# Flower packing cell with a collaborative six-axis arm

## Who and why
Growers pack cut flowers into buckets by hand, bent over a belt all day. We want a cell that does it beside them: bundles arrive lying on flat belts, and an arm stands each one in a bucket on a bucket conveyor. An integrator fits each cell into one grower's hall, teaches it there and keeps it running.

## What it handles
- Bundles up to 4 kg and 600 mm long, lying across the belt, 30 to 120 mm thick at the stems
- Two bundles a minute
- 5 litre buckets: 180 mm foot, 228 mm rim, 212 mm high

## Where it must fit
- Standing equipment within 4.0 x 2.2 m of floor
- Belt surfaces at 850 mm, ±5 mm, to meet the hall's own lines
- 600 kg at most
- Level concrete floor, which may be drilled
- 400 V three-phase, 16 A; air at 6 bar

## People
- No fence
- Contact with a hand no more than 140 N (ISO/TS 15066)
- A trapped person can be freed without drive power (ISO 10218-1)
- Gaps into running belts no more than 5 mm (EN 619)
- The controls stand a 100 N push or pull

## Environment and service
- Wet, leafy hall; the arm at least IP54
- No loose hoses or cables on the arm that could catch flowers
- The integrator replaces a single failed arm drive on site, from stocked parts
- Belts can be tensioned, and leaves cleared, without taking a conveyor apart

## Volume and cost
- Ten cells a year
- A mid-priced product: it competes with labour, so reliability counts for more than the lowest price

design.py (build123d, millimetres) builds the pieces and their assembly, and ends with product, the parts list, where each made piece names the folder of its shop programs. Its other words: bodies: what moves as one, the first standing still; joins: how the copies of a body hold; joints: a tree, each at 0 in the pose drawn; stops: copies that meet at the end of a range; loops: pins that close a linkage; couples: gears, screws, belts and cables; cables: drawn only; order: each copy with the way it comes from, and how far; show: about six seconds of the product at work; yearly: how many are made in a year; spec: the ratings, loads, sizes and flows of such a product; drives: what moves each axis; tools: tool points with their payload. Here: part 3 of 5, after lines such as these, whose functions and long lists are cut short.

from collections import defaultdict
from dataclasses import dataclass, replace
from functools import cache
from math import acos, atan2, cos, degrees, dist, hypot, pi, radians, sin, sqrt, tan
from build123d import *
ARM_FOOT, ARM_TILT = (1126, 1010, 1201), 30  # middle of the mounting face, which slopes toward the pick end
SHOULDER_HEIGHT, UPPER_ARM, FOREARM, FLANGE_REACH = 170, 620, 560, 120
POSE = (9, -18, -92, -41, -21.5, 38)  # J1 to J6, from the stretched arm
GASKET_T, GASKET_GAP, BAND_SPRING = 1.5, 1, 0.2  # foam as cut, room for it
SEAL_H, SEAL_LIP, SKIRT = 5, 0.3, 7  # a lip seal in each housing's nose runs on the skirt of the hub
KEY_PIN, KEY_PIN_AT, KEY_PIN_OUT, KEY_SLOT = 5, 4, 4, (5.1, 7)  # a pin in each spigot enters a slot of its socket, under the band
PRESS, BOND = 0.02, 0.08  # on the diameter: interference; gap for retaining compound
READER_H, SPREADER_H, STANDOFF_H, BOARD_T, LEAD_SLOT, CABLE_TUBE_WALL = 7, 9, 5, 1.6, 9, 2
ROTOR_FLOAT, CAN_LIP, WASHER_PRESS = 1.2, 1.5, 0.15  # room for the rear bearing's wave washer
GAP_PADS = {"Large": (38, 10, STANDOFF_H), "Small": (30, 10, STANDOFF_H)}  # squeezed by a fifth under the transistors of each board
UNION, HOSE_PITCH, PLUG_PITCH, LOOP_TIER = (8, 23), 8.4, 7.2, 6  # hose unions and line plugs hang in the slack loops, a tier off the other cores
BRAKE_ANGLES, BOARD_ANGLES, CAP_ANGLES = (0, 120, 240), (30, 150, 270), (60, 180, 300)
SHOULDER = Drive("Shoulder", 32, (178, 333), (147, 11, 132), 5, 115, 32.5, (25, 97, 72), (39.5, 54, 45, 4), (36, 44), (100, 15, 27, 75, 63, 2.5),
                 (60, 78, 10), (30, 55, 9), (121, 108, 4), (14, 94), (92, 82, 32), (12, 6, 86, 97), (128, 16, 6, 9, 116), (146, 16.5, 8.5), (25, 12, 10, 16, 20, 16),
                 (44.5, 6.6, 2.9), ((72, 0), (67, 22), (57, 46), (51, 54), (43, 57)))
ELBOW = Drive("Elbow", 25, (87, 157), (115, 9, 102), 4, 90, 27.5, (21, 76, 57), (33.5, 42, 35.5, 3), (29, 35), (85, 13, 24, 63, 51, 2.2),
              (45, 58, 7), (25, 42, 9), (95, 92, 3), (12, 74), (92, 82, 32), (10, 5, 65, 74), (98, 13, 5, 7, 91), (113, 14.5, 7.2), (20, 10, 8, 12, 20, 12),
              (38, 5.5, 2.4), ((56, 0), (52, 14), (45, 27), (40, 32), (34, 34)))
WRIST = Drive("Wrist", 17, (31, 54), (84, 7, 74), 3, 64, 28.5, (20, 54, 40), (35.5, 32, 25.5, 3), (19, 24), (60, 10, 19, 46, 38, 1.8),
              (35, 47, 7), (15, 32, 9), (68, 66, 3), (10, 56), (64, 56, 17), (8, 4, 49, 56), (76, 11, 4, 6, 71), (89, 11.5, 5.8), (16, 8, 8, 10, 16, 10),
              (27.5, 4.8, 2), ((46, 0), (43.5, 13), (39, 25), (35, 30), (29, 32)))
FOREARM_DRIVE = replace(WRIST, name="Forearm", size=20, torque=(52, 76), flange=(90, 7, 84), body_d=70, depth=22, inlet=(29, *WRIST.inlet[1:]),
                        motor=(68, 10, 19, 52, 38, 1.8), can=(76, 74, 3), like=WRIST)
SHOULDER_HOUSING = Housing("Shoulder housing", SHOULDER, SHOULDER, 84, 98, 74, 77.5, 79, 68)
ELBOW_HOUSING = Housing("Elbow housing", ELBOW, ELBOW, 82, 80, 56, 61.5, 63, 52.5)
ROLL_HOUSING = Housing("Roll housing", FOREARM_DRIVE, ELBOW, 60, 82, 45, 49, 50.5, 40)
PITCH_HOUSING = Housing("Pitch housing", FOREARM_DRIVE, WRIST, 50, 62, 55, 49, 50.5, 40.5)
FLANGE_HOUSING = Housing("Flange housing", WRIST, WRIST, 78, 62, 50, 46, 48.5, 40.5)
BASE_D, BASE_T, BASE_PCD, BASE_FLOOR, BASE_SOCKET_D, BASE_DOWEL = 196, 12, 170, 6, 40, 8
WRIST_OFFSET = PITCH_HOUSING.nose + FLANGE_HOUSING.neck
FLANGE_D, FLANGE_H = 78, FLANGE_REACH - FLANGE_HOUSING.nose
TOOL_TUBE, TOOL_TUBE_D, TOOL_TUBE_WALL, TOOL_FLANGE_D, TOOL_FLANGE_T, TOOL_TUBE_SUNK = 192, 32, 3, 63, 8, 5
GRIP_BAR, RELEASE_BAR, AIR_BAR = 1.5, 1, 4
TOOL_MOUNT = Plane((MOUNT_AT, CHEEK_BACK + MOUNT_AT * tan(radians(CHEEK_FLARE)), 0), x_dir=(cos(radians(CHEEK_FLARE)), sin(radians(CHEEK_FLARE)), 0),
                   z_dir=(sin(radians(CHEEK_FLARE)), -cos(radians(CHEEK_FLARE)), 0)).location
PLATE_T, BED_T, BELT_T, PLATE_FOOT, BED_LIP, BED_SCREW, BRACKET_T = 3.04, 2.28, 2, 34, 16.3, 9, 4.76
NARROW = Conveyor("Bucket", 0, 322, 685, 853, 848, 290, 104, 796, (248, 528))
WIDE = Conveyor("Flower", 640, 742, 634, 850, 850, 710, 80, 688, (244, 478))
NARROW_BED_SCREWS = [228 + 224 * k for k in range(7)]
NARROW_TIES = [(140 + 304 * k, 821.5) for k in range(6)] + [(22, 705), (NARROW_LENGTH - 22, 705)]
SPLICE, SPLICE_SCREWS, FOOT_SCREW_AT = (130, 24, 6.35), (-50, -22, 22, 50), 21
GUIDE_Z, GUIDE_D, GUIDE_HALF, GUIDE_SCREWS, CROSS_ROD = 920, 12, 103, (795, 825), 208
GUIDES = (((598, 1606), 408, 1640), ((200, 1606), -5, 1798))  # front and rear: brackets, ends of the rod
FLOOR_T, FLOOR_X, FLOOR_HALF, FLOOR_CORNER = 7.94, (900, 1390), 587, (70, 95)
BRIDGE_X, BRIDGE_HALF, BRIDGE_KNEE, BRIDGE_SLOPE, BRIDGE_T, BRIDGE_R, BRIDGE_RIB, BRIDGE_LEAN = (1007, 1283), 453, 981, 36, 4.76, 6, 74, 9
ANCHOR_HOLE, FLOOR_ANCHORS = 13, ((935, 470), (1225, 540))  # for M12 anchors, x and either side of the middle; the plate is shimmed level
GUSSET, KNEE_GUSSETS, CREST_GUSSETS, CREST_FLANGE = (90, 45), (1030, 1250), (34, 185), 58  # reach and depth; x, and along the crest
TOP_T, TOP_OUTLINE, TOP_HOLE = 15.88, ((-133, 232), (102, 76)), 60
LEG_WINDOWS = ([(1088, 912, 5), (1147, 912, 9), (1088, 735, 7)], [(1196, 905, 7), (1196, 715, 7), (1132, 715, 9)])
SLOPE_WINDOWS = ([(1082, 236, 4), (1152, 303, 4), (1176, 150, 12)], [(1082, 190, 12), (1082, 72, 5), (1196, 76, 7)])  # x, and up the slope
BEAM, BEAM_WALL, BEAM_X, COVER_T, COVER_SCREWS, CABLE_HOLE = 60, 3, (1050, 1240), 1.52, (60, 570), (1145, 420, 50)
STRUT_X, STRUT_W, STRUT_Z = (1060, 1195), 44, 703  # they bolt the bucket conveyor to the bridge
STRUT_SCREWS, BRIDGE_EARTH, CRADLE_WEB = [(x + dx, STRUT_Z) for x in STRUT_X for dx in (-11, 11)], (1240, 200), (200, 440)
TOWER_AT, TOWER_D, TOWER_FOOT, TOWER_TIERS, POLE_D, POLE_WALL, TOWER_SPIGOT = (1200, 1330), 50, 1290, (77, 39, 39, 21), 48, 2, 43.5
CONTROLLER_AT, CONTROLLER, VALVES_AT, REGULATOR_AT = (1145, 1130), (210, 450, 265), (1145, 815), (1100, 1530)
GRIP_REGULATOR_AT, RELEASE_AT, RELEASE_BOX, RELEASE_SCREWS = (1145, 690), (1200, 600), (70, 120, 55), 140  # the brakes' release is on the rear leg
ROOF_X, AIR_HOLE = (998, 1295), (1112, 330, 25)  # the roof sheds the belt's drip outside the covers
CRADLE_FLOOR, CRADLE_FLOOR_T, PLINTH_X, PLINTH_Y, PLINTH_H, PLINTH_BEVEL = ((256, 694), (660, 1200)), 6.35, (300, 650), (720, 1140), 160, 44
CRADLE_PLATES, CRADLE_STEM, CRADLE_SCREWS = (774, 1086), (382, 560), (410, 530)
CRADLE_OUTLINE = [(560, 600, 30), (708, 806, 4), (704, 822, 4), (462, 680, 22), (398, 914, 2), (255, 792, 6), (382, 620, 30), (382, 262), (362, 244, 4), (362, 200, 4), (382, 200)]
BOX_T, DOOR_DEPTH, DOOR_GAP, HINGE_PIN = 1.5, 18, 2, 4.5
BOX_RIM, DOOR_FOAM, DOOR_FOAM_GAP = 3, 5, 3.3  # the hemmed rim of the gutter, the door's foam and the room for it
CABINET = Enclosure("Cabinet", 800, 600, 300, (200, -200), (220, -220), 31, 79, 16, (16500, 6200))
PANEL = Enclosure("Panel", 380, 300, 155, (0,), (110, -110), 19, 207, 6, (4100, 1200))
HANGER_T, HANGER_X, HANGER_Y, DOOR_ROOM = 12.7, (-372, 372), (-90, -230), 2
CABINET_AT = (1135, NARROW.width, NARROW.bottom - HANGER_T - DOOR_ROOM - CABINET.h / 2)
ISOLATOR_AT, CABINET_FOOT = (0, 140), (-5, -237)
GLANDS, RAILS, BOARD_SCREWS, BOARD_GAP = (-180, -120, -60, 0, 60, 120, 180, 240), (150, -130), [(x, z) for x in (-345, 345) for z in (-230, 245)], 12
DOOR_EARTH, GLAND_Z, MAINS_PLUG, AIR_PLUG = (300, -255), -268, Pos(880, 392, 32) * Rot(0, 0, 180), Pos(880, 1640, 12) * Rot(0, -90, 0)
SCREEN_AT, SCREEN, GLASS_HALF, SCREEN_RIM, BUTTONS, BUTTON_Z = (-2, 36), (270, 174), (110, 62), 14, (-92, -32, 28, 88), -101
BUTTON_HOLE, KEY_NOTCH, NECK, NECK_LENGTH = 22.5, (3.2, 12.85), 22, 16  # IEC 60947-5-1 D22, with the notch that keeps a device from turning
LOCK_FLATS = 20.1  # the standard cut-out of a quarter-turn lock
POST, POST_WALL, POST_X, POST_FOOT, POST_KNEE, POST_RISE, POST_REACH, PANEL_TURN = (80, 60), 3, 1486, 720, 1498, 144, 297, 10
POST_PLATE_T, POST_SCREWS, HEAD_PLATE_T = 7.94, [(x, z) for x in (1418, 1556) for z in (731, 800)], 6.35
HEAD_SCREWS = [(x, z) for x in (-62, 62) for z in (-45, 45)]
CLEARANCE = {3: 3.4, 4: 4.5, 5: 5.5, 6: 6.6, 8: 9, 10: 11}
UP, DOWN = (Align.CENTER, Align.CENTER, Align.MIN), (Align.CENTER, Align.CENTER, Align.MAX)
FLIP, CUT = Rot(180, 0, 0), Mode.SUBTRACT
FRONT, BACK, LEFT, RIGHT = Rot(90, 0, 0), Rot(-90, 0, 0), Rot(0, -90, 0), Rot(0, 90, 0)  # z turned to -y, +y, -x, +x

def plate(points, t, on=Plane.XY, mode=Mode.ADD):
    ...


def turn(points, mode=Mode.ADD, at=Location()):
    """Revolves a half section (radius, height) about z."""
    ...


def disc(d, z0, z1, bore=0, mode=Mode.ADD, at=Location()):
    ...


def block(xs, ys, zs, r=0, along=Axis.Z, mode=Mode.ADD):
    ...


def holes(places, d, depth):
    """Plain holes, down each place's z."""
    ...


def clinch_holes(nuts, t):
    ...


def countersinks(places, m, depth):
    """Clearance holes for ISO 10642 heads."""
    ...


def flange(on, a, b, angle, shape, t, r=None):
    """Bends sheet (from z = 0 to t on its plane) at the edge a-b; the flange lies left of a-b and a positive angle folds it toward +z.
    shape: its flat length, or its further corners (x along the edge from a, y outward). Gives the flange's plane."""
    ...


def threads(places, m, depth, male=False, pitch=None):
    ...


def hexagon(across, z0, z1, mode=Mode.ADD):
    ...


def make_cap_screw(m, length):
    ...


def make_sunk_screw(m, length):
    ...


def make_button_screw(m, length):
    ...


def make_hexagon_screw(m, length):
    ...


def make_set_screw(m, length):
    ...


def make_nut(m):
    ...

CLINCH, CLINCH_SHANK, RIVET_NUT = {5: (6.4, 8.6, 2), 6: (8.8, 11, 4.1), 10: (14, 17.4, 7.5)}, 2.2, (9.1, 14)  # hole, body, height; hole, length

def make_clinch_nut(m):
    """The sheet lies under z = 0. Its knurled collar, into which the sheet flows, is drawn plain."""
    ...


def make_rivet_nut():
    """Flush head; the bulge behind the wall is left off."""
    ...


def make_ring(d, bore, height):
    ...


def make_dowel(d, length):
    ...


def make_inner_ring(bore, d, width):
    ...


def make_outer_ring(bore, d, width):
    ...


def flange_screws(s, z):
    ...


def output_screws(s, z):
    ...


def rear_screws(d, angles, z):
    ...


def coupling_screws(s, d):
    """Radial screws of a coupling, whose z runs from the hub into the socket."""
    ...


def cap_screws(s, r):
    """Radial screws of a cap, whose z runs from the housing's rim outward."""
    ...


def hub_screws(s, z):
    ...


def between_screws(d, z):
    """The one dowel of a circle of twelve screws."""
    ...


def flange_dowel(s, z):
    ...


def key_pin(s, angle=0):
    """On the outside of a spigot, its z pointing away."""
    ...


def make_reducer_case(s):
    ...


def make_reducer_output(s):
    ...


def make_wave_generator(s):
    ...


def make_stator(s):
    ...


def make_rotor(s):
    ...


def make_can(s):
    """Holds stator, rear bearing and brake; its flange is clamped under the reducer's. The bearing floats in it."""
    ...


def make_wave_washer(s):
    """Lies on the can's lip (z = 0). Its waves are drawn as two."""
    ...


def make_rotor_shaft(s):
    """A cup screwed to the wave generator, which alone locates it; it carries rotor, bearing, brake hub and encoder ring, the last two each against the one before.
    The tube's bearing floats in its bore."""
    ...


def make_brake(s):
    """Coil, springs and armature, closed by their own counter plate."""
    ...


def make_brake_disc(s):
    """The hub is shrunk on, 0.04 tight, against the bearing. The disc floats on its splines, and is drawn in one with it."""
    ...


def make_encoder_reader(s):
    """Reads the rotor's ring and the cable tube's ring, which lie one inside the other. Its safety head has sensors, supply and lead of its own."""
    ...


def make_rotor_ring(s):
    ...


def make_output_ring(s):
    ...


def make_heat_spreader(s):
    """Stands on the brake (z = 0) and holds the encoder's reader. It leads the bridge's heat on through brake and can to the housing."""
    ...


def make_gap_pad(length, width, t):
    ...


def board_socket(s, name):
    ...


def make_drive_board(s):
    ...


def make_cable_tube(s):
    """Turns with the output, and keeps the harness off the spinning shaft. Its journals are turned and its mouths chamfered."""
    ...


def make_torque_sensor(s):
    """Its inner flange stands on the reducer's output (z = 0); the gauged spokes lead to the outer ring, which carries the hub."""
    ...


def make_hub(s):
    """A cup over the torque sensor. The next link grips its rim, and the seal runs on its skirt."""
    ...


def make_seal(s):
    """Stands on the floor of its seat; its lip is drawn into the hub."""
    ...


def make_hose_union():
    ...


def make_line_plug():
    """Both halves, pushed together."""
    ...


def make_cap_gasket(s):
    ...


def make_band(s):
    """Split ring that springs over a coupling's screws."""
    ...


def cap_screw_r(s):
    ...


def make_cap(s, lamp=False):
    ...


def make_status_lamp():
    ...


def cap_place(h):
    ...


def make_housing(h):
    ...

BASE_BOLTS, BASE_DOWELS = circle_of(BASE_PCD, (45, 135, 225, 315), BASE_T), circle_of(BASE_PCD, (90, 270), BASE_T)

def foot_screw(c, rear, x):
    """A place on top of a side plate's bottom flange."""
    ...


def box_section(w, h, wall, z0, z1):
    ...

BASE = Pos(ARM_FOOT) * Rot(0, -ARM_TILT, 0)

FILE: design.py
def bridge_slope():
    """The inner face of a leg's sloping part: x as in the cell, y up the slope from the knee's corner, z outward."""
    a = radians(BRIDGE_SLOPE)
    corner = Vector(0, ARM_FOOT[1] - BRIDGE_HALF, BRIDGE_KNEE)
    return Plane(corner, x_dir=(1, 0, 0), z_dir=(0, -sin(a), cos(a))).offset(-BRIDGE_T)


def cover_screws(x, rear):
    return [Pos(x, ARM_FOOT[1] + (BRIDGE_HALF - 36) * (1 if rear else -1), z) * (RIGHT if x > ARM_FOOT[0] else LEFT) for z in COVER_SCREWS]


KNEE_BEND, CREST_BEND = 90 - BRIDGE_SLOPE, degrees(acos(cos(radians(BRIDGE_SLOPE)) * cos(radians(ARM_TILT))))  # the crest lies between the slope and the top plate
WEB_X, KNEE_BACK = (BRIDGE_X[0] + BRIDGE_R + BRIDGE_T, BRIDGE_X[1] - BRIDGE_R - BRIDGE_T), (BRIDGE_R + BRIDGE_T) * tan(radians(KNEE_BEND / 2))


def crest_line():
    """Where the slope's left and right edges meet the bend under the top plate."""
    slope, under, drop = bridge_slope(), Plane(BASE).offset(-TOP_T), (BRIDGE_R + BRIDGE_T) * (1 - cos(radians(CREST_BEND)))

    def crest_at(x_of):
        gap = lambda y: under.to_local_coords(slope.from_local_coords((x_of(y), y, BRIDGE_T))).Z + drop
        y = gap(0) / (gap(0) - gap(1))
        return x_of(y), y

    return crest_at(lambda y: WEB_X[0]), crest_at(lambda y: WEB_X[1] - (y - KNEE_BACK) * tan(radians(BRIDGE_LEAN)))


def make_gusset(bend, second):
    """Carries a leg's bending round a bend, where its ribs are mitred. The first face lies along x from the inner corner."""
    (first, depth), relief, turned = GUSSET, 8, lambda along, out: tuple(Vector(-along, out).rotate(Axis.Z, -bend))[:2]
    with BuildPart() as gusset:
        plate([(relief, 0), (first, 0), (first - 20, depth, 6), (*turned(second - 20, depth), 6), turned(second, 0), turned(relief, 0)], BRIDGE_T, Plane.XY.offset(-BRIDGE_T / 2))
    return gusset.part


def gusset_places(rear):
    """At the knee, and at the crest."""
    slope, (left, right), side = bridge_slope(), map(Vector, crest_line()), lambda v: Vector(v.X, -v.Y if rear else v.Y, v.Z)
    middle, ridge = Vector(0, ARM_FOOT[1], 0), (right - left).normalized()
    place = lambda at, along, inward: Plane(middle + side(at - middle), x_dir=side(along), z_dir=side(along).cross(side(inward))).location
    down = ridge.rotate(Axis.Z, -90)
    knees = [slope.from_local_coords((x, BRIDGE_T * tan(radians(KNEE_BEND / 2)))) for x in KNEE_GUSSETS]
    crests = [slope.from_local_coords(left + ridge * along - down * BRIDGE_R * tan(radians(CREST_BEND / 2))) for along in CREST_GUSSETS]
    return ([place(at, Vector(0, 0, -1), Vector(0, 1, 0)) for at in knees], [place(at, slope.from_local_coords(down) - slope.origin, -slope.z_dir) for at in crests])


def make_bridge_leg(rear):
    t, r, slope, knee, back, (x0, x1), (left, right) = BRIDGE_T, BRIDGE_R, bridge_slope(), KNEE_BEND, KNEE_BACK, WEB_X, crest_line()
    upright, rib = Plane.XZ.offset(BRIDGE_HALF - ARM_FOOT[1] - t), BRIDGE_RIB - r - t
    top, mitre = BRIDGE_KNEE - back, rib * tan(radians(knee / 2)) + 4
    toward = lambda a, b, by: tuple(Vector(a) + (Vector(b) - Vector(a)).normalized() * by)[:2]
    with BuildPart() as leg:
        plate([(x0, FLOOR_T), (x1, FLOOR_T), (x1, top), (x0, top)], t, upright)
        tall = top - 2 * t - FLOOR_T
        flange(upright, (x0, FLOOR_T), (x0, top - 2 * t), -90, [(tall - mitre, rib), (0, rib)], t, r)
        flange(upright, (x1, top - 2 * t), (x1, FLOOR_T), -90, [(tall, rib), (mitre, rib)], t, r)
        flange(upright, (x0, top), (x1, top), -knee, [(right[0] - x0, right[1] - back), (0, left[1] - back)], t, r)
        for a, b, cuts in (((x0, back), left, (mitre, 50)), (right, (x1, back), (70, mitre))):
            a, b = toward(a, b, 2 * t), toward(b, a, 2 * t)
            flange(slope, a, b, -90, [(dist(a, b) - cuts[1], rib), (cuts[0], rib)], t, r)
        a, b = toward(left, right, 2 * t), toward(right, left, 2 * t)
        flange(slope, a, b, -CREST_BEND, [(dist(a, b) - 45, CREST_FLANGE), (20, CREST_FLANGE)], t, r)
        for on, windows in ((upright, LEG_WINDOWS), (slope, SLOPE_WINDOWS)):
            for window in windows:
                plate(window, t, on, CUT)
        holes([at for x in BRIDGE_X for at in cover_screws(x, False)], 5, t)
        if rear:
            holes([Location(slope) * Pos(TOWER_AT[0], (ARM_FOOT[1] + BRIDGE_HALF - TOWER_AT[1]) / cos(radians(BRIDGE_SLOPE)), t)], 16, t)  # the tower's lead
            holes(on_bridge([AIR_HOLE[:2]]), AIR_HOLE[2], t)
            holes([on_bridge([RELEASE_AT])[0] * at for at in release_screws(0)], 5, t)
            mirror(about=Plane.XZ.offset(-ARM_FOOT[1]), mode=Mode.REPLACE)
        else:
            holes([Location(upright) * Pos(*CABLE_HOLE[:2], t)], CABLE_HOLE[2], t)
            holes([Location(upright) * Pos(*BUNCH_SENSOR, t)], 8.5, t)
            holes(on_bridge(STRUT_SCREWS), RIVET_NUT[0], t)
    return leg.part


def on_bridge(spots, out=0):
    """Places on the outside of the front leg."""
    return [Pos(x, ARM_FOOT[1] - BRIDGE_HALF - out, z) * FRONT for x, z in spots]


def make_strut():
    t, half, y0, y1 = PLATE_T, STRUT_W / 2, NARROW.width, ARM_FOOT[1] - BRIDGE_HALF
    with BuildPart() as strut:
        on = Plane.XY.offset(STRUT_Z - 22)
        plate([(-half, y0 + 2 * t), (half, y0 + 2 * t), (half, y1 - 2 * t), (-half, y1 - 2 * t)], t, on)
        flange(on, (-half, y1 - 2 * t), (half, y1 - 2 * t), 90, 27, t)
        flange(on, (half, y0 + 2 * t), (-half, y0 + 2 * t), 90, 27, t)
        holes([Pos(x - STRUT_X[0], y, z) * BACK for x, z in STRUT_SCREWS[:2] for y in (y0 + t, y1)], CLEARANCE[6], t)
    return strut.part


def make_top_plate():
    (x0, y0), (x1, y1) = TOP_OUTLINE
    with BuildPart() as top:
        plate([(x0, -y0, 6), (x1, -y1, 10), (x1, y1, 10), (x0, y0, 6)], TOP_T, Plane.XY.offset(-TOP_T))
        holes([Location()], TOP_HOLE, TOP_T)
        holes([at * Pos(0, 0, -BASE_T) for at in BASE_BOLTS], 8, TOP_T)
        holes([at * Pos(0, 0, -BASE_T) for at in BASE_DOWELS], BASE_DOWEL - PRESS, TOP_T)
    return top.part


def beam_screws():
    return [Pos(0, -BEAM / 2, foot_screw(WIDE, rear, 0).position.Y - ARM_FOOT[1]) * FRONT for rear in (0, 1)]


def make_beam():
    """Along z; its top, which carries the flower conveyor, is at -y."""
    half = BRIDGE_HALF - BRIDGE_T
    with BuildPart() as beam:
        box_section(BEAM, BEAM, BEAM_WALL, -half, half)
        holes(beam_screws(), RIVET_NUT[0], BEAM_WALL)
    return beam.part


def make_base_cover():
    with BuildPart() as cover:
        block((12 - BRIDGE_HALF, BRIDGE_HALF - 12), (FLOOR_T + 2, WIDE.bottom - 3), (0, COVER_T), 3)
        holes([Pos(side * (BRIDGE_HALF - 36), z, COVER_T) for side in (1, -1) for z in COVER_SCREWS], CLEARANCE[5], COVER_T)
    return cover.part


def make_base_roof():
    """Lies on the gathering conveyor's flanges, under the screws that hold it to the beams."""
    half, z = WIDE.inside / 2 - 4, WIDE.bottom + PLATE_T
    with BuildPart() as roof:
        block(ROOF_X, (WIDE.middle - half, WIDE.middle + half), (z, z + COVER_T), 3)
        holes(roof_screws(), CLEARANCE[6], COVER_T)
    return roof.part


def roof_screws():
    return [foot_screw(WIDE, rear, x) * Pos(0, 0, COVER_T) for rear in (0, 1) for x in BEAM_X]


def tower_root():
    return BRIDGE_KNEE + (ARM_FOOT[1] + BRIDGE_HALF - TOWER_AT[1]) * tan(radians(BRIDGE_SLOPE))


def tower_screw(d, top):
    return Pos(0, d / 2, top - 12) * BACK


def make_tower_pole():
    with BuildPart() as pole:
        disc(POLE_D, -30, TOWER_FOOT - tower_root(), POLE_D - 2 * POLE_WALL)
        split(bisect_by=Plane(Rot(-BRIDGE_SLOPE, 0, 0)))
        holes([tower_screw(POLE_D, TOWER_FOOT - tower_root())], CLEARANCE[5], POLE_WALL + 1)
    return pole.part


def make_tower_tier(k):
    with BuildPart() as tier:
        turn([(0, 0), (TOWER_D / 2, 0), (TOWER_D / 2, TOWER_TIERS[k], 3 if k == 3 else 0.5), (0, TOWER_TIERS[k])])
        if k == 0:
            disc(TOWER_SPIGOT, -25, 0)
            holes([tower_screw(TOWER_SPIGOT, 0)], 5, 12)
    return tier.part


# Units on the floor plate: place, size, what is bought, grams
BASE_UNITS = {"Arm controller": (CONTROLLER_AT, CONTROLLER, "arm controller 230 V, 48 V 40 A with a fused 25 A branch, CAN bus, two-channel safety inputs and force and speed limits, "
                                                           "and a battery-backed 24 V 1 A for the brake release", 13600),
              "Valve terminal": (VALVES_AT, (150, 70, 80), "valve terminal 24 V, four 5/2 valves with restrictors", 700),
              "Gripper regulator": (GRIP_REGULATOR_AT, (150, 50, 70), f"twin precision regulator with reverse flow and relief, locked at {GRIP_BAR} and {RELEASE_BAR} bar", 450),
              "Air service unit": (REGULATOR_AT, (150, 60, 170), f"filter regulator, locked at {AIR_BAR} bar, with monitored two-channel dump valve 24 V and pressure switch", 1500)}
BUNCH_SENSOR = (1240, 880)


def unit_screws(name, z):
    (x, y), (_, length, _) = BASE_UNITS[name][:2]
    return [Pos(x + dx, y + side * (length / 2 + 14), FLOOR_T + z) for dx, side in ((-50, -1), (50, 1))]


def make_base_unit(name):
    (x, y), (w, length, h) = BASE_UNITS[name][:2]
    with BuildPart() as unit:
        block((-w / 2, w / 2), (-length / 2, length / 2), (0, h), 6)
        block((-w / 2, w / 2), (-length / 2 - 26, length / 2 + 26), (0, 3), 4)
        holes([Pos(-x, -y, -FLOOR_T) * at for at in unit_screws(name, 3)], CLEARANCE[6], 3)
        with Locations((0, 0, h)):
            with GridLocations(32, 1, 4, 1):
                Cylinder(9, 12, align=UP)  # sockets
    return unit.part


def release_screws(z):
    return [Pos(0, side * RELEASE_SCREWS / 2, z) for side in (1, -1)]


def make_brake_release():
    """A knob picks one joint, whose brake is open while the button is held."""
    w, h, depth = RELEASE_BOX
    with BuildPart() as box:
        block((-w / 2, w / 2), (-h / 2, h / 2), (0, depth), 6)
        block((-10, 10), (-RELEASE_SCREWS / 2 - 8, RELEASE_SCREWS / 2 + 8), (0, 3), 4)
        holes(release_screws(3), CLEARANCE[5], 3)
        disc(30, depth, depth + 8, at=Pos(0, h / 4, 0))
        block((-3, 3), (h / 4 - 14, h / 4 + 14), (depth + 8, depth + 20), 2)
        disc(30, depth, depth + 10, at=Pos(0, -h / 4, 0))
    return box.part


def make_cradle_floor():
    (x0, x1), (y0, y1) = CRADLE_FLOOR
    with BuildPart() as floor:
        plate([(x0, y0 + 30, 10), (x0 + 30, y0, 10), (x1 - 30, y0, 10), (x1, y0 + 30, 10), (x1, y1 - 30, 10), (x1 - 30, y1, 10), (x0 + 30, y1, 10), (x0, y1 - 30, 10)], CRADLE_FLOOR_T)
        holes([Pos(x, y, CRADLE_FLOOR_T) for x in (x0 + 105, x1 - 105) for y in (y0 + 22, y1 - 22)], ANCHOR_HOLE, CRADLE_FLOOR_T)
    return floor.part


def make_cradle_web():
    """Across the two ribs: it makes one channel of the two plates."""
    x = CRADLE_STEM[1] + 2 * PLATE_T
    with BuildPart() as web:
        block((x, x + PLATE_T), (CRADLE_PLATES[0] + 12, CRADLE_PLATES[1] - 12), CRADLE_WEB, 4, Axis.X)
    return web.part


def cradle_screws(z):
    return [Pos(x, y, PLINTH_H + z) for x in CRADLE_SCREWS for y in (CRADLE_PLATES[0] + 26, CRADLE_PLATES[1] - 26)]

def make_plinth():
    t, (x0, x1), back = PLATE_T, PLINTH_X, 2 * PLATE_T * tan(radians(22.5))
    y0, y1, on = PLINTH_Y[0] + PLINTH_BEVEL + back, PLINTH_Y[1] - PLINTH_BEVEL - back, Plane.XY.offset(PLINTH_H - t)
    bevel, wall = PLINTH_BEVEL * sqrt(2) - 2 * back, PLINTH_H - PLINTH_BEVEL - back - CRADLE_FLOOR_T
    with BuildPart() as plinth:
        block(PLINTH_X, (y0, y1), (PLINTH_H - t, PLINTH_H))
        for a, b in (((x0, y1), (x1, y1)), ((x1, y0), (x0, y0))):
            side = flange(flange(on, a, b, -45, bevel, t), (0, bevel), (x1 - x0, bevel), -45, wall, t)
            plate([(39, wall - 68, 5), (x1 - x0 - 39, wall - 68, 5), (x1 - x0 - 39, wall - 41, 5), (39, wall - 41, 5)], t, side, CUT)
        clinch_holes({6: cradle_screws(0)}, t)
    return plinth.part


def make_cradle_plate(rear):
    """The bundle gathers in its V; foot and rib are folded toward the other plate."""
    t, (x0, x1), z, angle = PLATE_T, CRADLE_STEM, PLINTH_H + 2 * PLATE_T, 90 if rear else -90
    on = Plane.XZ.offset(-CRADLE_PLATES[1] if rear else -CRADLE_PLATES[0] - t)
    with BuildPart() as vee:
        plate([(x0, z), (x1, z), *CRADLE_OUTLINE], t, on)
        flange(on, (x1 - 8, z), (x0, z), angle, 38, t)
        flange(on, (x1, 570), (x1, z + 8), angle, 34, t)
        holes(cradle_screws(t)[rear::2], CLEARANCE[6], t)
    return vee.part


# ---------------------------------------------------------------- controls
def on_back(spots, y=0):
    return [Pos(x, y, z) * BACK for x, z in spots]


def on_door(e, spots, out=0):
    return [Pos(x, -e.depth - out, z) * FRONT for x, z in spots]


def hanger_screws(z):
    return [Pos(x, y, CABINET.h / 2 + z) for x in HANGER_X for y in HANGER_Y]


def earth_stud(e):
    return Pos(e.w / 2 - 50, -60, -e.h / 2) * FLIP


def cabinet_foot_screws(z):
    return [Pos(CABINET_FOOT[0] + x, CABINET_FOOT[1] + 26, z - CABINET.h / 2) for x in (-16, 16)]


def inset_block(e, inset, ys, r, mode=Mode.ADD):
    block((inset - e.w / 2, e.w / 2 - inset), ys, (inset - e.h / 2, e.h / 2 - inset), r, Axis.Y, mode)


def make_enclosure(e):
    """Closed at its corners. Round its mouth runs a gutter, whose rim presses into the door's foam."""
    t, rim = BOX_T, BOX_T + DOOR_FOAM_GAP - e.depth
    with BuildPart() as box:
        inset_block(e, 0, (e.mouth, 0), 2 * t)
        inset_block(e, e.gutter, (rim, e.mouth), 2 * t)
        inset_block(e, t, (e.mouth + t, -t), t, CUT)
        inset_block(e, e.gutter + BOX_RIM, (rim, e.mouth + t), t, CUT)
        holes([earth_stud(e)], CLEARANCE[6], t)
        if e is CABINET:
            holes(hanger_screws(0) + cabinet_foot_screws(t), CLEARANCE[6], t)
            holes(on_back(BOARD_SCREWS), CLEARANCE[6], t)
            holes(on_back([(x, GLAND_Z) for x in GLANDS]), 25.2, t)
        else:
            holes(on_back(HEAD_SCREWS), CLEARANCE[6], t)
            holes(on_back([(0, 0)]), 40, t)
    return box.part


def door_notches(e):
    return on_door(e, [ISOLATOR_AT] if e is CABINET else [(x, BUTTON_Z) for x in BUTTONS])


def make_door(e):
    t = BOX_T
    with BuildPart() as door:
        inset_block(e, 0, (-e.depth, DOOR_DEPTH - e.depth), 2 * t)
        inset_block(e, t, (t - e.depth, DOOR_DEPTH - e.depth), t, CUT)
        with BuildSketch(*[Plane(at) for at in on_door(e, [(e.lock_x, z) for z in e.locks])]):
            Circle(BUTTON_HOLE / 2)
            Rectangle(LOCK_FLATS, BUTTON_HOLE, mode=Mode.INTERSECT)
        extrude(amount=-t, mode=CUT)
        with BuildSketch(*[Plane(at) for at in door_notches(e)]):
            Circle(BUTTON_HOLE / 2)
            Rectangle(*KEY_NOTCH, align=(Align.CENTER, Align.MIN))
        extrude(amount=-t, mode=CUT)
        if e is PANEL:
            xs, zs = [(c - size / 2 + SCREEN_RIM - 0.25, c + size / 2 - SCREEN_RIM + 0.25) for c, size in zip(SCREEN_AT, SCREEN)]
            block(xs, (-e.depth, t - e.depth), zs, mode=CUT)
            holes([on_door(e, [SCREEN_AT])[0] * at for at in screen_studs(0)], CLEARANCE[4], t)
    return door.part


def make_weld_stud():
    with BuildPart() as stud:
        block((-12, 12), (-8, 8), (0, 1), 3)
        disc(6, 1, 12)
    return stud.part


def hinge_places(e, at):
    return [at * Pos(e.w / 2 + HINGE_PIN, e.mouth - DOOR_GAP / 2, z) for z in e.hinges]


def make_hinge_half(moving):
    """The walls that it is welded to are at x = -HINGE_PIN."""
    side, zs = (-1, (0, 24)) if moving else (1, (-24, 0))
    with BuildPart() as half:
        disc(8.5, *zs)
        block((-HINGE_PIN, -1.5), sorted((side * 1.2, side * 14)), zs)
        disc(5.1 if moving else 5, *zs, mode=CUT)
    return half.part


def make_hinge_pin():
    """Knurled where it sits in the lower half, which is drawn plain."""
    with BuildPart() as pin:
        disc(5 + PRESS, -20, 24.5)
        disc(8, 24.5, 26.5)
    return pin.part


def make_door_gasket(e):
    """Foam inside the door, which the box's rim squeezes by a third."""
    middle, half, ys = e.gutter + BOX_RIM / 2, 5 if e is CABINET else 3, (BOX_T - e.depth, BOX_T + DOOR_FOAM - e.depth)
    with BuildPart() as gasket:
        inset_block(e, middle - half, ys, 4)
        inset_block(e, middle + half, ys, 1, CUT)
    return gasket.part


def make_lock_case():
    """Its z points out of the door."""
    with BuildPart() as case:
        disc(NECK, -18, 0)
        Box(LOCK_FLATS - 0.1, 2 * NECK, 18, align=DOWN, mode=Mode.INTERSECT)
        block((-17, 17), (-30, 24), (0, 5), 5)
        disc(26, 5, 8)
        disc(14.2, -18, 8, mode=CUT)
    return case.part


CAM_Z = -DOOR_DEPTH - DOOR_GAP - BOX_T - 0.05


def make_lock_spindle():
    with BuildPart() as spindle:
        disc(14, CAM_Z, 6)
        block((-3.5, 3.5), (-1.5, 1.5), (6, 8))  # double bit
        block((-4, 4), (-4, 4), (CAM_Z - 3, CAM_Z))
        holes([Pos(0, 0, CAM_Z - 3) * FLIP], 5, 10)
    return spindle.part


def make_lock_cam(e):
    with BuildPart() as cam:
        block((-e.cam, 8), (-8, 8), (CAM_Z - 3, CAM_Z), 4)
        chamfer(cam.faces().sort_by(Axis.Z)[-1].edges(), 2.2)  # the ramp that draws the door onto its gasket
        block((-4, 4), (-4, 4), (CAM_Z - 3, CAM_Z), mode=CUT)
    return cam.part


def make_ring_nut(m):
    with BuildPart() as nut:
        hexagon(m + 5, -BOX_T - 5, -BOX_T)
        Hole(m / 2)
    return nut.part


def make_button_head(profile):
    with BuildPart() as head:
        turn(profile)
    return head.part


def key_lug():
    block((0.1 - KEY_NOTCH[0] / 2, KEY_NOTCH[0] / 2 - 0.1), (0, KEY_NOTCH[1] - 0.2), (0.2 - BOX_T, 0))


def make_isolator_head():
    with BuildPart() as head:
        block((-33, 33), (-33, 33), (0, 8), 5)
        turn([(0, 8), (32, 8), (31, 24, 3), (0, 24)])
        block((-7, 7), (-30, 30), (24, 40), 4)
        disc(NECK, -NECK_LENGTH, 0)
        key_lug()
    return head.part


def make_contact_block(w, h, depth):
    with BuildPart() as body:
        block((-w / 2, w / 2), (-h / 2, h / 2), (-BOX_T - depth, -BOX_T - 6), 2)
        disc(NECK, -NECK_LENGTH, 0, mode=CUT)
    return body.part


def make_button_collar(d, height):
    with BuildPart() as collar:
        turn([(0, -NECK_LENGTH), (NECK / 2, -NECK_LENGTH), (NECK / 2, 0), (d / 2, 0), (d / 2 - 0.5, height), (0, height)])
        key_lug()
    return collar.part


def screen_studs(z):
    return [Pos(x * (SCREEN[0] - SCREEN_RIM) / 2, y * (SCREEN[1] / 2 - 30), z) for x in (1, -1) for y in (1, -1)]


def make_screen_frame():
    w, h = SCREEN[0] / 2, SCREEN[1] / 2
    with BuildPart() as frame:
        block((-w, w), (-h, h), (0, 8), 2)
        block((SCREEN_RIM - w, w - SCREEN_RIM), (SCREEN_RIM - h, h - SCREEN_RIM), (-40, 0))
        with Locations(*screen_studs(0)):
            Cylinder(2, 8, align=DOWN)
        block((-GLASS_HALF[0] - 1.5, GLASS_HALF[0] + 1.5), (-GLASS_HALF[1] - 1.5, GLASS_HALF[1] + 1.5), (5, 8), mode=CUT)
    return frame.part


def make_screen_tape():
    w, h = GLASS_HALF
    with BuildPart() as tape:
        block((-w, w), (-h, h), (5, 6))
        block((6 - w, w - 6), (6 - h, h - 6), (5, 6), mode=CUT)
    return tape.part


def make_screen_glass():
    w, h = GLASS_HALF
    with BuildPart() as glass:
        block((-w, w), (-h, h), (6, 8))
    return glass.part


def make_grommet(hole, t):
    """For a hole in a sheet whose top is z = 0."""
    r, bore = hole / 2, hole / 2 - 1.25
    with BuildPart() as grommet:
        turn([(bore, 1.5), (r + 1, 1.5), (r + 1, 0), (r, 0), (r, -t), (r + 0.6, -t), (r - 0.2, -t - 1.5), (bore, -t - 1.5)])
    return grommet.part


def make_gland():
    with BuildPart() as gland:
        hexagon(30, 0, 6)
        turn([(0, -10), (12.5, -10), (12.5, 6), (14, 6), (14, 20), (10, 26), (0, 26)])
        Hole(8.5)
    return gland.part


def make_mains_plug():
    """Lies along x; its cable enters at the origin."""
    with BuildPart() as plug:
        turn([(0, 0), (14, 0), (18, 30), (28, 45), (32, 100), (28, 100), (28, 136), (25, 136), (25, 104), (0, 104)], at=RIGHT)
    return plug.part


def hanger_bolts():
    return [Pos(0, y, 0) * FLIP for y in (-FOOT_SCREW_AT, FOOT_SCREW_AT - NARROW.width)]


def make_hanger():
    with BuildPart() as bar:
        block((-30, 30), (-NARROW.width + 4, -4), (0, HANGER_T), 5)
        countersinks(hanger_bolts(), 6, HANGER_T)
        holes([Pos(0, y, HANGER_T) for y in HANGER_Y], 6, HANGER_T)
    return bar.part


def make_cabinet_foot():
    t, top = PLATE_T, CABINET_AT[2] - CABINET.h / 2
    on = Plane.XZ.offset(-t)
    with BuildPart() as foot:
        plate([(-30, 2 * t), (30, 2 * t), (30, top - 2 * t), (-30, top - 2 * t)], t, on)
        flange(on, (-30, top - 2 * t), (30, top - 2 * t), -90, 38, t)
        flange(on, (30, 2 * t), (-30, 2 * t), -90, 38, t)
        clinch_holes({6: [Pos(x, 26, top) for x in (-16, 16)]}, t)
    return foot.part


def rail_screws(y):
    return on_back([(x, z) for x in (-320, 0, 320) for z in RAILS], y)


def mounting_plate_nuts(at=Location()):
    return {6: [at * p for p in on_back(BOARD_SCREWS, -BOX_T - BOARD_GAP)], 5: [at * p * FLIP for p in rail_screws(-BOX_T - BOARD_GAP - PLATE_T)]}


def make_mounting_plate():
    with BuildPart() as board:
        block((-365, 365), (-BOX_T - BOARD_GAP - PLATE_T, -BOX_T - BOARD_GAP), (-246, 265), 5, Axis.Y)
        clinch_holes(mounting_plate_nuts(), PLATE_T)
    return board.part


def make_rail():
    """Top-hat rail EN 60715, 35 x 7.5; its z points away from the plate."""
    with BuildPart() as rail:
        plate([(-13.5, 0), (13.5, 0), (13.5, 6.5), (17.5, 6.5), (17.5, 7.5), (12.5, 7.5), (12.5, 1), (-12.5, 1), (-12.5, 7.5), (-17.5, 7.5), (-17.5, 6.5), (-13.5, 6.5)], 700, Plane.YZ.offset(-350))
        holes([Pos(x, 0, 1) for x in (-320, 0, 320)], CLEARANCE[5], 1)
    return rail.part


def make_rail_device(w, h, depth):
    with BuildPart() as device:
        block((-w / 2, w / 2), (-h / 2, h / 2), (3, depth - 20))
        block((-w / 2, w / 2), (16 - h / 2, h / 2 - 16), (depth - 20, depth))
        plate([(-17, 3), (17, 3), (17, 6.5), (17.5, 6.5), (17.5, 7.5), (-17.5, 7.5), (-17.5, 6.5), (-17, 6.5)], w, Plane.YZ.offset(-w / 2), CUT)  # catches behind the rail
        with Locations((0, 0, depth - 20)):
            with GridLocations(min(12, w / 3), h - 16, max(2, min(6, int(w / 14))), 2):
                Cylinder(2, 6, mode=CUT)  # terminal screws
    return device.part


def make_post_piece(length, start, end, skew):
    """Box section along z; each end is sawn at an angle across its narrow side, or the far end across its wide side."""
    with BuildPart() as tube:
        box_section(*POST, POST_WALL, -30, length + 30)
        split(bisect_by=Plane(Rot(start, 0, 0)))
        split(bisect_by=Plane(Pos(0, 0, length) * Rot(end, skew, 0)), keep=Keep.BOTTOM)
    return tube.part


def make_post_plate():
    with BuildPart() as base:
        plate([(1400, POST_FOOT, 6), (1580, POST_FOOT, 6), (1600, 786, 10), (1672, 786, 6), (1672, 878, 14), (1400, 878, 14)], POST_PLATE_T, Plane.XZ.offset(-POST_PLATE_T))
        holes(on_back(POST_SCREWS, POST_PLATE_T), CLEARANCE[6], POST_PLATE_T)
        holes(on_back([(GUIDES[1][0][1], z) for z in GUIDE_SCREWS], POST_PLATE_T), CLEARANCE[6], POST_PLATE_T)
        holes(on_back(post_plate_clears(), POST_PLATE_T), 13, POST_PLATE_T)  # over the heads of the conveyor's screws
    return base.part


def post_plate_clears():
    return [(x, NARROW.bed - BED_SCREW) for x in NARROW_BED_SCREWS if 1400 < x < 1672] + [(x, z) for x, z in NARROW_TIES if 1400 < x < 1672]


def make_head_plate():
    with BuildPart() as head:
        block((-76, 76), (0, HEAD_PLATE_T), (-58, 58), 8, Axis.Y)
        holes(on_back(HEAD_SCREWS, HEAD_PLATE_T), 6, HEAD_PLATE_T)
        holes(on_back([(0, 0)], HEAD_PLATE_T), 40, HEAD_PLATE_T)
    return head.part


# ---------------------------------------------------------------- how it goes together
pieces, builders, places, bodies = {}, {}, defaultdict(list), defaultdict(list, frame=[])
joins, joints, couples, drives, stops, loops, cables = [], [], [], [], [], [], []
ALUMINIUM, CASTING, STAINLESS, STEEL = "aluminium 6061-T6", "aluminium A356", "stainless steel 304", "mild steel S235"
BLUE, PALE, BLACK, GREY, BRUSHED = "#06407c paint", "#b9b5b0 paint", "#0b0b0b paint", "#8c8d8c paint", "stainless steel"


def made(name, material, finish, make, *sizes, folder=None, **more):
    pieces[name], builders[name] = {"folder": folder or name.lower().replace(" ", "_").replace("-", "_"), "material": material, "finish": finish, **more}, (make, sizes)
    return name


def bought(name, what, make, *sizes, **more):
    pieces[name], builders[name] = {"bought": what, **more}, (make, sizes)
    return name


def copies(name):
    make, sizes = builders[name]
    piece = make(*sizes)
    return [at * piece for at in places[name]]


def spot(at, x=0, y=0, z=0):
    return [round(v, 3) for v in (at * Pos(x, y, z)).position]


def way(at, x=0, y=0, z=1):
    return [round(v, 6) for v in ((at * Pos(x, y, z)).position - at.position).normalized()]


def copy(name, at, body="frame"):
    places[name].append(at)
    bodies[body].append(f"{name}-{len(places[name])}")
    return bodies[body][-1]


def step(steps, names, comes_from=None, travel=80, **how):
    steps.append({"put": list(names), **({"from": list(comes_from), "travel": travel} if comes_from else {}), **how})
    return names


def put(steps, name, at, comes_from=None, body="frame", travel=80, **how):
    """Puts one copy, or a list of copies that don't touch each other, in one step."""
    names = step(steps, [copy(name, a, body) for a in (at if isinstance(at, list) else [at])], comes_from, travel, **how)
    return names if isinstance(at, list) else names[0]


def put_group(steps, name, its_steps, comes_from=None, travel=300, **how):
    steps.append({"group": name, "steps": its_steps})
    step(steps, ["@" + name], comes_from, travel, **how)


def screw_in(steps, kind, m, length, spots, body="frame", black=False, aside=None):
    """Screws and nuts go in with thread locker; black cap screws are of class 12.9, other black ones 10.9. aside: gives the sideways move by which a screw would leave, once it is out of its hole."""
    standard, make = {"Cap": ("ISO4762", make_cap_screw), "Sunk": ("ISO10642", make_sunk_screw), "Button": ("ISO7380", make_button_screw),
                      "Set": ("ISO4026", make_set_screw), "Hexagon": ("ISO4017", make_hexagon_screw)}[kind]
    name = bought(f"{kind} screw M{m}x{length}" + " black" * black, f"{standard} M{m}x{length}", make, m, length, finish="blackened steel" if black else BRUSHED)
    if aside:
        for at in spots:
            put(steps, name, at, body=body, path=[[round(v * (length + 4), 3) for v in way(at)], [round(v, 3) for v in aside(at)]])
        return
    for some in by_direction(spots):
        put(steps, name, some, way(some[0]), body, length + 4)


def nuts_on(steps, m, spots, body="frame", travel=18):
    name = bought(f"Nut M{m}", f"{'ISO4035' if m > 12 else 'ISO4032'} M{m}", make_nut, m, finish=BRUSHED)
    return put(steps, name, spots, way(spots[0]), body, travel)


def by_direction(spots):
    alike = defaultdict(list)
    for at in spots:
        alike[tuple(round(v, 4) for v in way(at))].append(at)
    return alike.values()


def with_nuts(steps, name, at, t, nuts, comes_from=None, travel=80, **how):
    """A sheet piece with its clinch nuts, pressed in on the bench. nuts: for each thread, the places on the face that the screws enter."""
    parts = []
    sheet = put(parts, name, at)
    for m, spots in nuts.items():
        height = CLINCH[m][2]
        for some in by_direction(spots):
            nut = bought(f"Clinch nut M{m}", f"self-clinching nut M{m}, hardened, for stainless sheet", make_clinch_nut, m, material="stainless steel", finish=BRUSHED, grams=m - 4,
                         threads=threads([Pos(0, 0, height)], m, height + CLINCH_SHANK))
            join("press", sheet, *put(parts, nut, [p * Pos(0, 0, -t) * FLIP for p in some], way(some[0], z=-1), travel=8))
    put_group(steps, sheet, parts, comes_from, travel, **how)
    return sheet


def rivet_nuts(steps, wall, spots):
    bought("Rivet nut M6", "blind rivet nut M6, flush head", make_rivet_nut, material="stainless steel", finish=BRUSHED, grams=3, threads=threads([Location()], 6, RIVET_NUT[1]))
    join("crimp", wall, *put(steps, "Rivet nut M6", spots, way(spots[0]), travel=RIVET_NUT[1] + 4))


def join(how, first, *others):
    joins.extend([first, other, how] for other in others)


def dowels(steps, piece, d, length, spots, sunk, body="frame"):
    """Pressed so deep into a piece, down the z of each place."""
    name = bought(f"Dowel {d}x{length}", f"ISO2338 {d}x{length}", make_dowel, d, length, finish="bright steel")
    for at in spots:
        join("press", piece, put(steps, name, at * Pos(0, 0, -sunk), way(at), body, sunk + 40))


def key_pins(steps, piece, spots, body):
    dowels(steps, piece, KEY_PIN, 2 * KEY_PIN, spots, 2 * KEY_PIN - KEY_PIN_OUT, body)


def hinge(name, on, moves, at, **more):
    joints.append({"name": name, "type": "hinge", "on": on, "moves": moves, "at": spot(at), "axis": way(at), **more})


def ball_bearing(steps, name, sizes, at, comes_from, inner_body, outer_body):
    what = "ball bearing {} x {} x {}, sealed".format(*sizes)
    grams = round((sizes[1] ** 2 - sizes[0] ** 2) * sizes[2] * 0.002)
    rings = [copy(bought(f"{name} {ring} ring", what, make, *sizes, material="bearing steel", finish="bright steel", grams=grams), at, body)
             for ring, make, body in (("inner", make_inner_ring, inner_body), ("outer", make_outer_ring, outer_body))]
    return step(steps, rings, comes_from, 110)


# Grams of the bought parts: reducer case, output, wave generator, stator, rotor, brake, encoder, torque sensor
DRIVE_GRAMS = {SHOULDER: (3060, 900, 400, 509, 177, 480, 70, 420), ELBOW: (1428, 420, 200, 336, 120, 320, 55, 210),
               FOREARM_DRIVE: (930, 260, 100, 185, 85), WRIST: (680, 200, 120, 140, 50, 150, 25, 100)}
MOTOR_RATING = {SHOULDER: "2.4 N m, 3000 rpm, 48 V 19 A", ELBOW: "1.4 N m, 3000 rpm, 48 V 11 A", FOREARM_DRIVE: "0.7 N m, 4000 rpm, 48 V 8 A", WRIST: "0.5 N m, 6000 rpm, 48 V 8 A"}
BRAKE_RATING, SENSOR_RATING = {SHOULDER: 4, ELBOW: 2, WRIST: 0.8}, {SHOULDER: 400, ELBOW: 200, WRIST: 80}
JOINT_SPEEDS = {"J1": 120, "J2": 120, "J3": 180, "J4": 225, "J5": 225, "J6": 225}


def drive_train(steps, axis, s, at, out, fixed, output):
    """Can, motor and reducer. The magnets go in on the reducer, whose body is guided 10 or more in the can before they reach the stator's iron;
    a sleeve backs the bearing's inner ring meanwhile. Gives the rotor shaft and the reducer's output."""
    rotor, n, kin, grams, front, (depth, _, pcd, m) = axis + " rotor", s.name, s.kin, DRIVE_GRAMS[s], way(at), s.inlet
    reducer = f"hollow high-torque strain wave reducer, size {s.size}, 100 to 1, {s.torque[0]} N m, with crossed roller bearing"
    motor = f"frameless servo motor {s.motor[0]} x {s.motor[1]}, {MOTOR_RATING[s]}"
    can = put(steps, made(f"{n} can", ALUMINIUM, "aluminium", make_can, s), at, body=fixed)
    put(steps, bought(f"{kin.name} wave washer", f"wave spring washer for a ball bearing of {s.bearing[1]}", make_wave_washer, kin, material="spring steel", finish="blackened steel",
                      grams=round(s.bearing[1] / 48, 1), flexible=True), at * Pos(0, 0, s.brake_z + CAN_LIP), front, fixed, 110)
    inner, _ = ball_bearing(steps, f"{kin.name} rotor bearing", s.bearing, at * Pos(0, 0, s.bearing_z), front, rotor, fixed)
    stator = put(steps, bought(f"{n} stator", motor, make_stator, s, material="laminated steel and copper", finish="copper", grams=grams[3]), at * Pos(0, 0, s.stack_z), front, fixed, 110)
    parts, rear = [], way(at, z=-1)
    _, flexspline, generator = step(parts, [
        copy(bought(f"{n} reducer case", reducer, make_reducer_case, s, material="alloy steel", finish="grey steel", grams=grams[0]), at, fixed),
        copy(bought(f"{n} reducer output", reducer, make_reducer_output, s, material="bearing steel", finish="bright steel", grams=grams[1],
                    threads=threads(output_screws(s, s.out_z), s.m, 1.5 * s.m)), out, output),
        copy(bought(f"{n} wave generator", reducer, make_wave_generator, s, material="alloy steel", finish="bright steel", grams=grams[2],
                    threads=threads(rear_screws(pcd, 6, -depth), m, 1.5 * m + 0.5)), at, rotor)])
    shaft = put(parts, made(f"{kin.name} rotor shaft", "aluminium 7075-T6", "aluminium", make_rotor_shaft, kin), at * Pos(0, 0, s.wall_z - kin.wall_z), rear, rotor, 20)
    screw_in(parts, "Cap", m, s.screws[2], [at * p for p in rear_screws(pcd, 6, -depth - 4)], rotor)
    magnets = put(parts, bought(f"{n} rotor", motor, make_rotor, s, material="steel and neodymium magnets", finish="nickel", grams=grams[4]), at * Pos(0, 0, s.stack_z), rear, rotor, 60)
    put_group(steps, axis + " reducer", parts, front, 110)
    join("glue", can, stator)  # retaining compound: warm aluminium would let go of a press fit
    join("glue", shaft, magnets)
    join("press", shaft, inner)
    hinge(rotor, fixed, rotor, at)
    couples.append({"follows": rotor, "drive": axis, "ratio": -100, "between": [generator, flexspline], "unit": True})
    drives.append({"joint": axis, "by": [stator, magnets], "rated": s.torque[0], "peak": s.torque[1], "speed": JOINT_SPEEDS[axis], "brake": True})
    return shaft, flexspline


def torque_sensor(steps, axis, s, socket, flexspline, output):
    """Goes onto the reducer with the cable tube in it, and its own lead laid through that to the board's side. Gives the tube."""
    parts, kin, (height, floor, _, pcd) = [], s.kin, s.sensor
    what = f"hollow joint torque sensor {SENSOR_RATING[kin]} N m, two channels, 24 V, safety bus, with moulded lead and keyed plug"
    dowels(steps, flexspline, s.m, 2 * s.m, [socket * p for p in between_screws(s.out[2], 0)], s.m, output)
    sensor = put(parts, bought(f"{kin.name} torque sensor", what, make_torque_sensor, kin, material="stainless steel", finish="bright steel", grams=DRIVE_GRAMS[kin][7],
                               threads=threads(hub_screws(s, height), s.m, height - 0.5)), socket, body=output)
    tube = put(parts, made(f"{s.name} cable tube", ALUMINIUM, "aluminium", make_cable_tube, s), socket * Pos(0, 0, -s.out_z), way(socket, z=-1), output, 20)
    join("glue", sensor, tube)
    dowels(parts, sensor, s.m, 2 * s.m, [socket * p for p in between_screws(pcd, height)], s.m, output)
    put_group(steps, axis + " sensor", parts, way(socket), 160)
    screw_in(steps, "Cap", s.m, s.screws[1], [socket * p for p in output_screws(s, floor)], output, black=True)  # twelve hold 580, 290 or 115 N m by friction
    return tube


def brake_and_board(steps, axis, s, at, shaft, tube, fixed, output):
    """What lies behind the can. The encoder's rings are set with a retaining compound of low strength, which lets go cold."""
    rotor, n, grams, rear = axis + " rotor", s.name, DRIVE_GRAMS[s], way(at, z=-1)
    brake = f"slim hollow spring-applied brake {BRAKE_RATING[s]} N m, 24 V 8 W, with counter plate and splined hub, bore {s.bearing[0]}"
    encoder = (f"dual magnetic ring encoder, absolute 19 bit with batteryless turn counter, 3.3 V, and a two-channel safety head, 24 V, for the safety bus, "
               f"bores {s.bearing[0]} and {s.tube_bearing[0]}")
    inner, _ = ball_bearing(steps, f"{n} tube bearing", s.tube_bearing, at * Pos(0, 0, s.reader_z), rear, output, rotor)
    _, friction = step(steps, [
        copy(bought(f"{n} brake", brake, make_brake, s, material="steel and copper", finish="blackened steel", grams=round(grams[5] * 0.85),
                    threads=threads(rear_screws(s.board[1], BOARD_ANGLES, s.reader_z), 3, 6)), at, fixed),
        copy(bought(f"{n} brake disc", brake, make_brake_disc, s, material="steel and friction lining", finish="grey steel", grams=round(grams[5] * 0.15)), at, rotor)], rear, 45)
    screw_in(steps, "Cap", 3, s.screws[4], [at * p for p in rear_screws(s.brake[1], BRAKE_ANGLES, s.reader_z)], fixed)
    reader, rotor_ring, output_ring = step(steps, [
        copy(bought(f"{n} encoder reader", encoder, make_encoder_reader, s, material="glass-filled plastic", finish="black plastic", grams=round(grams[6] * 0.5)), at, fixed),
        copy(bought(f"{n} rotor encoder ring", encoder, make_rotor_ring, s, material="steel", finish="grey steel", grams=round(grams[6] * 0.3)), at * Pos(0, 0, s.reader_z - 4.5), rotor),
        copy(bought(f"{n} output encoder ring", encoder, make_output_ring, s, material="steel", finish="grey steel", grams=round(grams[6] * 0.2)), at * Pos(0, 0, s.reader_z - 4.5), output)], rear, 30)
    spreader = put(steps, made(f"{n} heat spreader", ALUMINIUM, "aluminium", make_heat_spreader, s), at * Pos(0, 0, s.reader_z), rear, fixed, 30)
    bought("Standoff", f"spacer sleeve 6 x 3.2 x {STANDOFF_H}", make_ring, 6, 3.2, STANDOFF_H, material="brass", finish="brass", grams=0.9)
    put(steps, "Standoff", [at * p for p in rear_screws(s.board[1], BOARD_ANGLES, s.reader_z - SPREADER_H)], rear, fixed, 25)
    size = "Small" if s is WRIST else "Large"
    pad = put(steps, bought(f"{size} gap pad", "self-adhesive thermal gap pad {} x {} x {}, 5 W/m K".format(*GAP_PADS[size]), make_gap_pad, *GAP_PADS[size], material="silicone rubber",
                            finish="grey rubber", grams=6), at * Pos(0, 0, s.reader_z - SPREADER_H) * board_socket(s, "bridge"), rear, fixed, 20)
    board = made(f"{size} drive board", "FR4", "green", make_drive_board, WRIST if s is WRIST else ELBOW)
    put(steps, board, at * Pos(0, 0, s.board_z) * FLIP, rear, fixed, 20)
    screw_in(steps, "Cap", 3, 20, [at * p for p in rear_screws(s.board[1], BOARD_ANGLES, s.board_z - BOARD_T)], fixed)  # through board, standoff and spreader, 4.4 into the brake
    join("press", shaft, friction)
    join("press", tube, inner)
    join("glue", shaft, rotor_ring)
    join("glue", tube, output_ring)
    join("glue", spreader, reader, pad)


def joint_module(axis, h, at, socket, fixed, output):
    """Housing with its cartridge, seal and hub. socket: where the next link grips the hub."""
    s, steps, inside, front = h.drive, [], [], way(at)
    housing = put(steps, made(h.name, CASTING, BLUE, make_housing, h), at, body=fixed)
    dowels(steps, housing, s.m, 4 * s.m, [at * p for p in flange_dowel(s, s.seat_z)], 2 * s.m, fixed)
    shaft, flexspline = drive_train(inside, axis, s, at, socket * Pos(0, 0, -s.out_z), fixed, output)
    tube = torque_sensor(inside, axis, s, socket, flexspline, output)
    brake_and_board(inside, axis, s.kin, at * Pos(0, 0, s.wall_z - s.kin.wall_z), shaft, tube, fixed, output)
    put_group(steps, axis + " drive", inside, front, 150)
    screw_in(steps, "Cap", s.m, s.screws[0], [at * p for p in flange_screws(s, s.flange[1])], fixed, black=True)
    bought(f"{s.name} seal", f"radial shaft seal {s.hub[0]} x {s.seal_d} x {SEAL_H}, NBR, greased", make_seal, s, material="rubber NBR", finish="black rubber", grams=round(s.seal_d / 6))
    join("press", housing, put(steps, f"{s.name} seal", at * Pos(0, 0, s.face_z - SEAL_H), front, fixed, 30))
    hub = put(steps, made(f"{s.kin.name} hub", "aluminium 7075-T6", "aluminium", make_hub, s.kin), socket, front, output, 30)
    screw_in(steps, "Sunk", s.m, s.screws[5], [socket * p for p in hub_screws(s, s.sensor[0] + s.hub[2])], output, black=True)
    key_pins(steps, hub, [socket * key_pin(s)], output)
    return steps


SHEATH, HOSE, EARTH = "black rubber", "grey plastic", "#6a9a20 plastic"


@dataclass(frozen=True)
class Core:
    """The arm's harness is loose, finely stranded cores and hoses, so that it takes a turn each way. Each runs from one cap to the next."""
    d: float
    lane: tuple  # its place in a cable tube
    side: float  # its place in the flat run beside a can
    finish: str = SHEATH


POLES = ("red plastic", SHEATH)
HOSES = [Core(4, (0, HOSE_PITCH / 2 * k), 8.2 * k, HOSE) for k in (1, -1)]
ARM_POLES = [Core(4.4, (0, 8.6 * k), 12.5 * k, finish) for k, finish in zip((1, -1), POLES)]  # 6 mm2
WRIST_POLES = [Core(3, (1.6 * k, 0), 1.6 * k, finish) for k, finish in zip((1, -1), POLES)]  # 2.5 mm2
CAN_PAIR, SAFETY_BUS, SENSOR_LEAD = Core(2, (4.4, 0), 4.1), Core(3, (-4.7, 0), -4.6), Core(2, (-3.7, 3.1), 0)
# Height over the board that clears a plug and the bend behind it; half width of the slack loop; radius of the run in the rim, and beside the can
HARNESS = {SHOULDER: (44, 36, 59, 59), ELBOW: (42, 28, 44, 50), FOREARM_DRIVE: (28, 19, 35.5, 41), WRIST: (28, 19, 35.5, 37)}


def passes_board(s, core):
    """The wrist's supply has no business on the boards of the first three joints."""
    return core in WRIST_POLES and s.kin is not WRIST


def slack_loop(s, core):
    """Half its width, and where its far side lies: across, and along the joint."""
    half, passing = max(HARNESS[s][1], 6.3 * core.d), passes_board(s, core)
    across = PLUG_PITCH / 2 * (1 if core.side > 0 else -1) if passing else core.lane[1]
    return half, across - half, s.board_z - HARNESS[s][0] + LOOP_TIER * ((core in HOSES) - passing)


def close_joint(steps, h, at, body, lamp):
    """Each length of the harness is drawn in as its link is coupled up, and its contacts are then pushed into their plug. Every plug and union lies
    under a cap, so a joint comes off by itself. The caps go on last."""
    s, rim, loop = h.drive.kin, at * cap_place(h), lambda core: at * Pos(0, *slack_loop(h.drive, core)[1:])
    bought("Hose union", "twin push-in union for two hoses of 4", make_hose_union, material="PBT and brass", finish="light grey plastic", grams=4)
    put(steps, "Hose union", loop(HOSES[1]) * Pos(0, HOSE_PITCH / 2, 0), way(rim), body, 40)
    if s is not WRIST:
        bought("Line plug", "two-pole line plug and socket, keyed, 60 V 30 A", make_line_plug, material="PA6 and brass", finish="yellow plastic", grams=7)
        put(steps, "Line plug", loop(WRIST_POLES[1]) * Pos(0, PLUG_PITCH / 2, 0), way(rim), body, 40)
    put(steps, made(f"{s.name} cap gasket", "foam", "black foam", make_cap_gasket, s), rim * Pos(0, 0, -GASKET_GAP), way(rim), body, 40)
    cap = put(steps, made("Base cap" if lamp else f"{s.name} cap", "PA12", BLUE, make_cap, s, lamp), rim, way(rim), body, 40)
    screw_in(steps, "Sunk", 3, 8, [rim * p for p in cap_screws(s, cap_screw_r(s))], body)
    if lamp:
        bought("Status lamp", "LED status lamp 12 V 1 W, self-adhesive", make_status_lamp, material="PC", finish="#1a8f9e plastic", grams=25)
        join("glue", put(steps, "Status lamp", rim * Pos(0, 0, s.cap[-1][1]), way(rim), body, 20), cap)


def put_link(steps, name, make, at, pins, body):
    parts = []
    key_pins(parts, put(parts, made(name, CASTING, BLUE, make), at, body=body), [at * pin for pin in pins], body)
    put_group(steps, body, parts, way(at), 80)


def couple_up(steps, s, socket, body, finish):
    """Twelve radial screws, tightened crosswise, draw the socket's wall onto the hub, so that friction carries the tilt; the band goes over them."""
    screw_in(steps, "Sunk", s.coupling_m, s.screws[3], [socket * p for p in coupling_screws(s, s.band_seat - 0.4)], body, black=True)
    name = made(f"{s.name} band" + " blue" * (finish == BLUE), "PA12", finish, make_band, s, folder=f"{s.name.lower()}_band", flexible=True)
    put(steps, name, socket * Pos(0, 0, 0.2), body=body, in_place="opened")


def housing_place(link, h, centre, out, neck):
    return link * Plane(Vector(centre) - Vector(out) * h.neck_z, x_dir=neck, z_dir=out).location


UPPER_OFFSET, FORE_OFFSET = SHOULDER_HOUSING.neck + SHOULDER_HOUSING.nose, ELBOW_HOUSING.nose + ROLL_HOUSING.neck
LINK_1 = BASE * Rot(0, 0, POSE[0])
LINK_2 = LINK_1 * Pos(0, -UPPER_OFFSET, SHOULDER_HEIGHT) * Rot(0, POSE[1], 0)

LINK_3 = LINK_2 * Pos(0, FORE_OFFSET, UPPER_ARM) * Rot(0, POSE[2], 0)
LINK_4 = LINK_3 * Pos(0, 0, FOREARM) * Rot(0, 0, POSE[3])
LINK_5 = LINK_4 * Rot(0, POSE[4], 0)
LINK_6 = LINK_5 * Pos(0, 0, FLANGE_REACH) * Rot(0, 0, POSE[5])
J1 = housing_place(LINK_1, SHOULDER_HOUSING, (0, 0, SHOULDER_HEIGHT), (0, 0, -1), (0, -1, 0))
J2 = housing_place(LINK_2, SHOULDER_HOUSING, (0, 0, 0), (0, 1, 0), (0, 0, 1))
J3 = housing_place(LINK_2, ELBOW_HOUSING, (0, 0, UPPER_ARM), (0, 1, 0), (0, 0, -1))
J4 = housing_place(LINK_3, ROLL_HOUSING, (0, 0, 0), (0, 0, 1), (0, -1, 0))
J5 = housing_place(LINK_4, PITCH_HOUSING, (0, -WRIST_OFFSET, 0), (0, 1, 0), (0, 0, -1))
J6 = housing_place(LINK_5, FLANGE_HOUSING, (0, 0, 0), (0, 0, 1), (0, -1, 0))
UPPER = LINK_2 * Pos(0, 0, SHOULDER_HOUSING.neck)
FORE = LINK_4 * Pos(0, 0, ROLL_HOUSING.nose - FOREARM)
FLANGE = LINK_6 * Pos(0, 0, -FLANGE_H)
GRIPPER = LINK_6 * Pos(0, 0, TOOL_TUBE) * Rot(0, 0, 180) * TOOL_MOUNT.inverse()
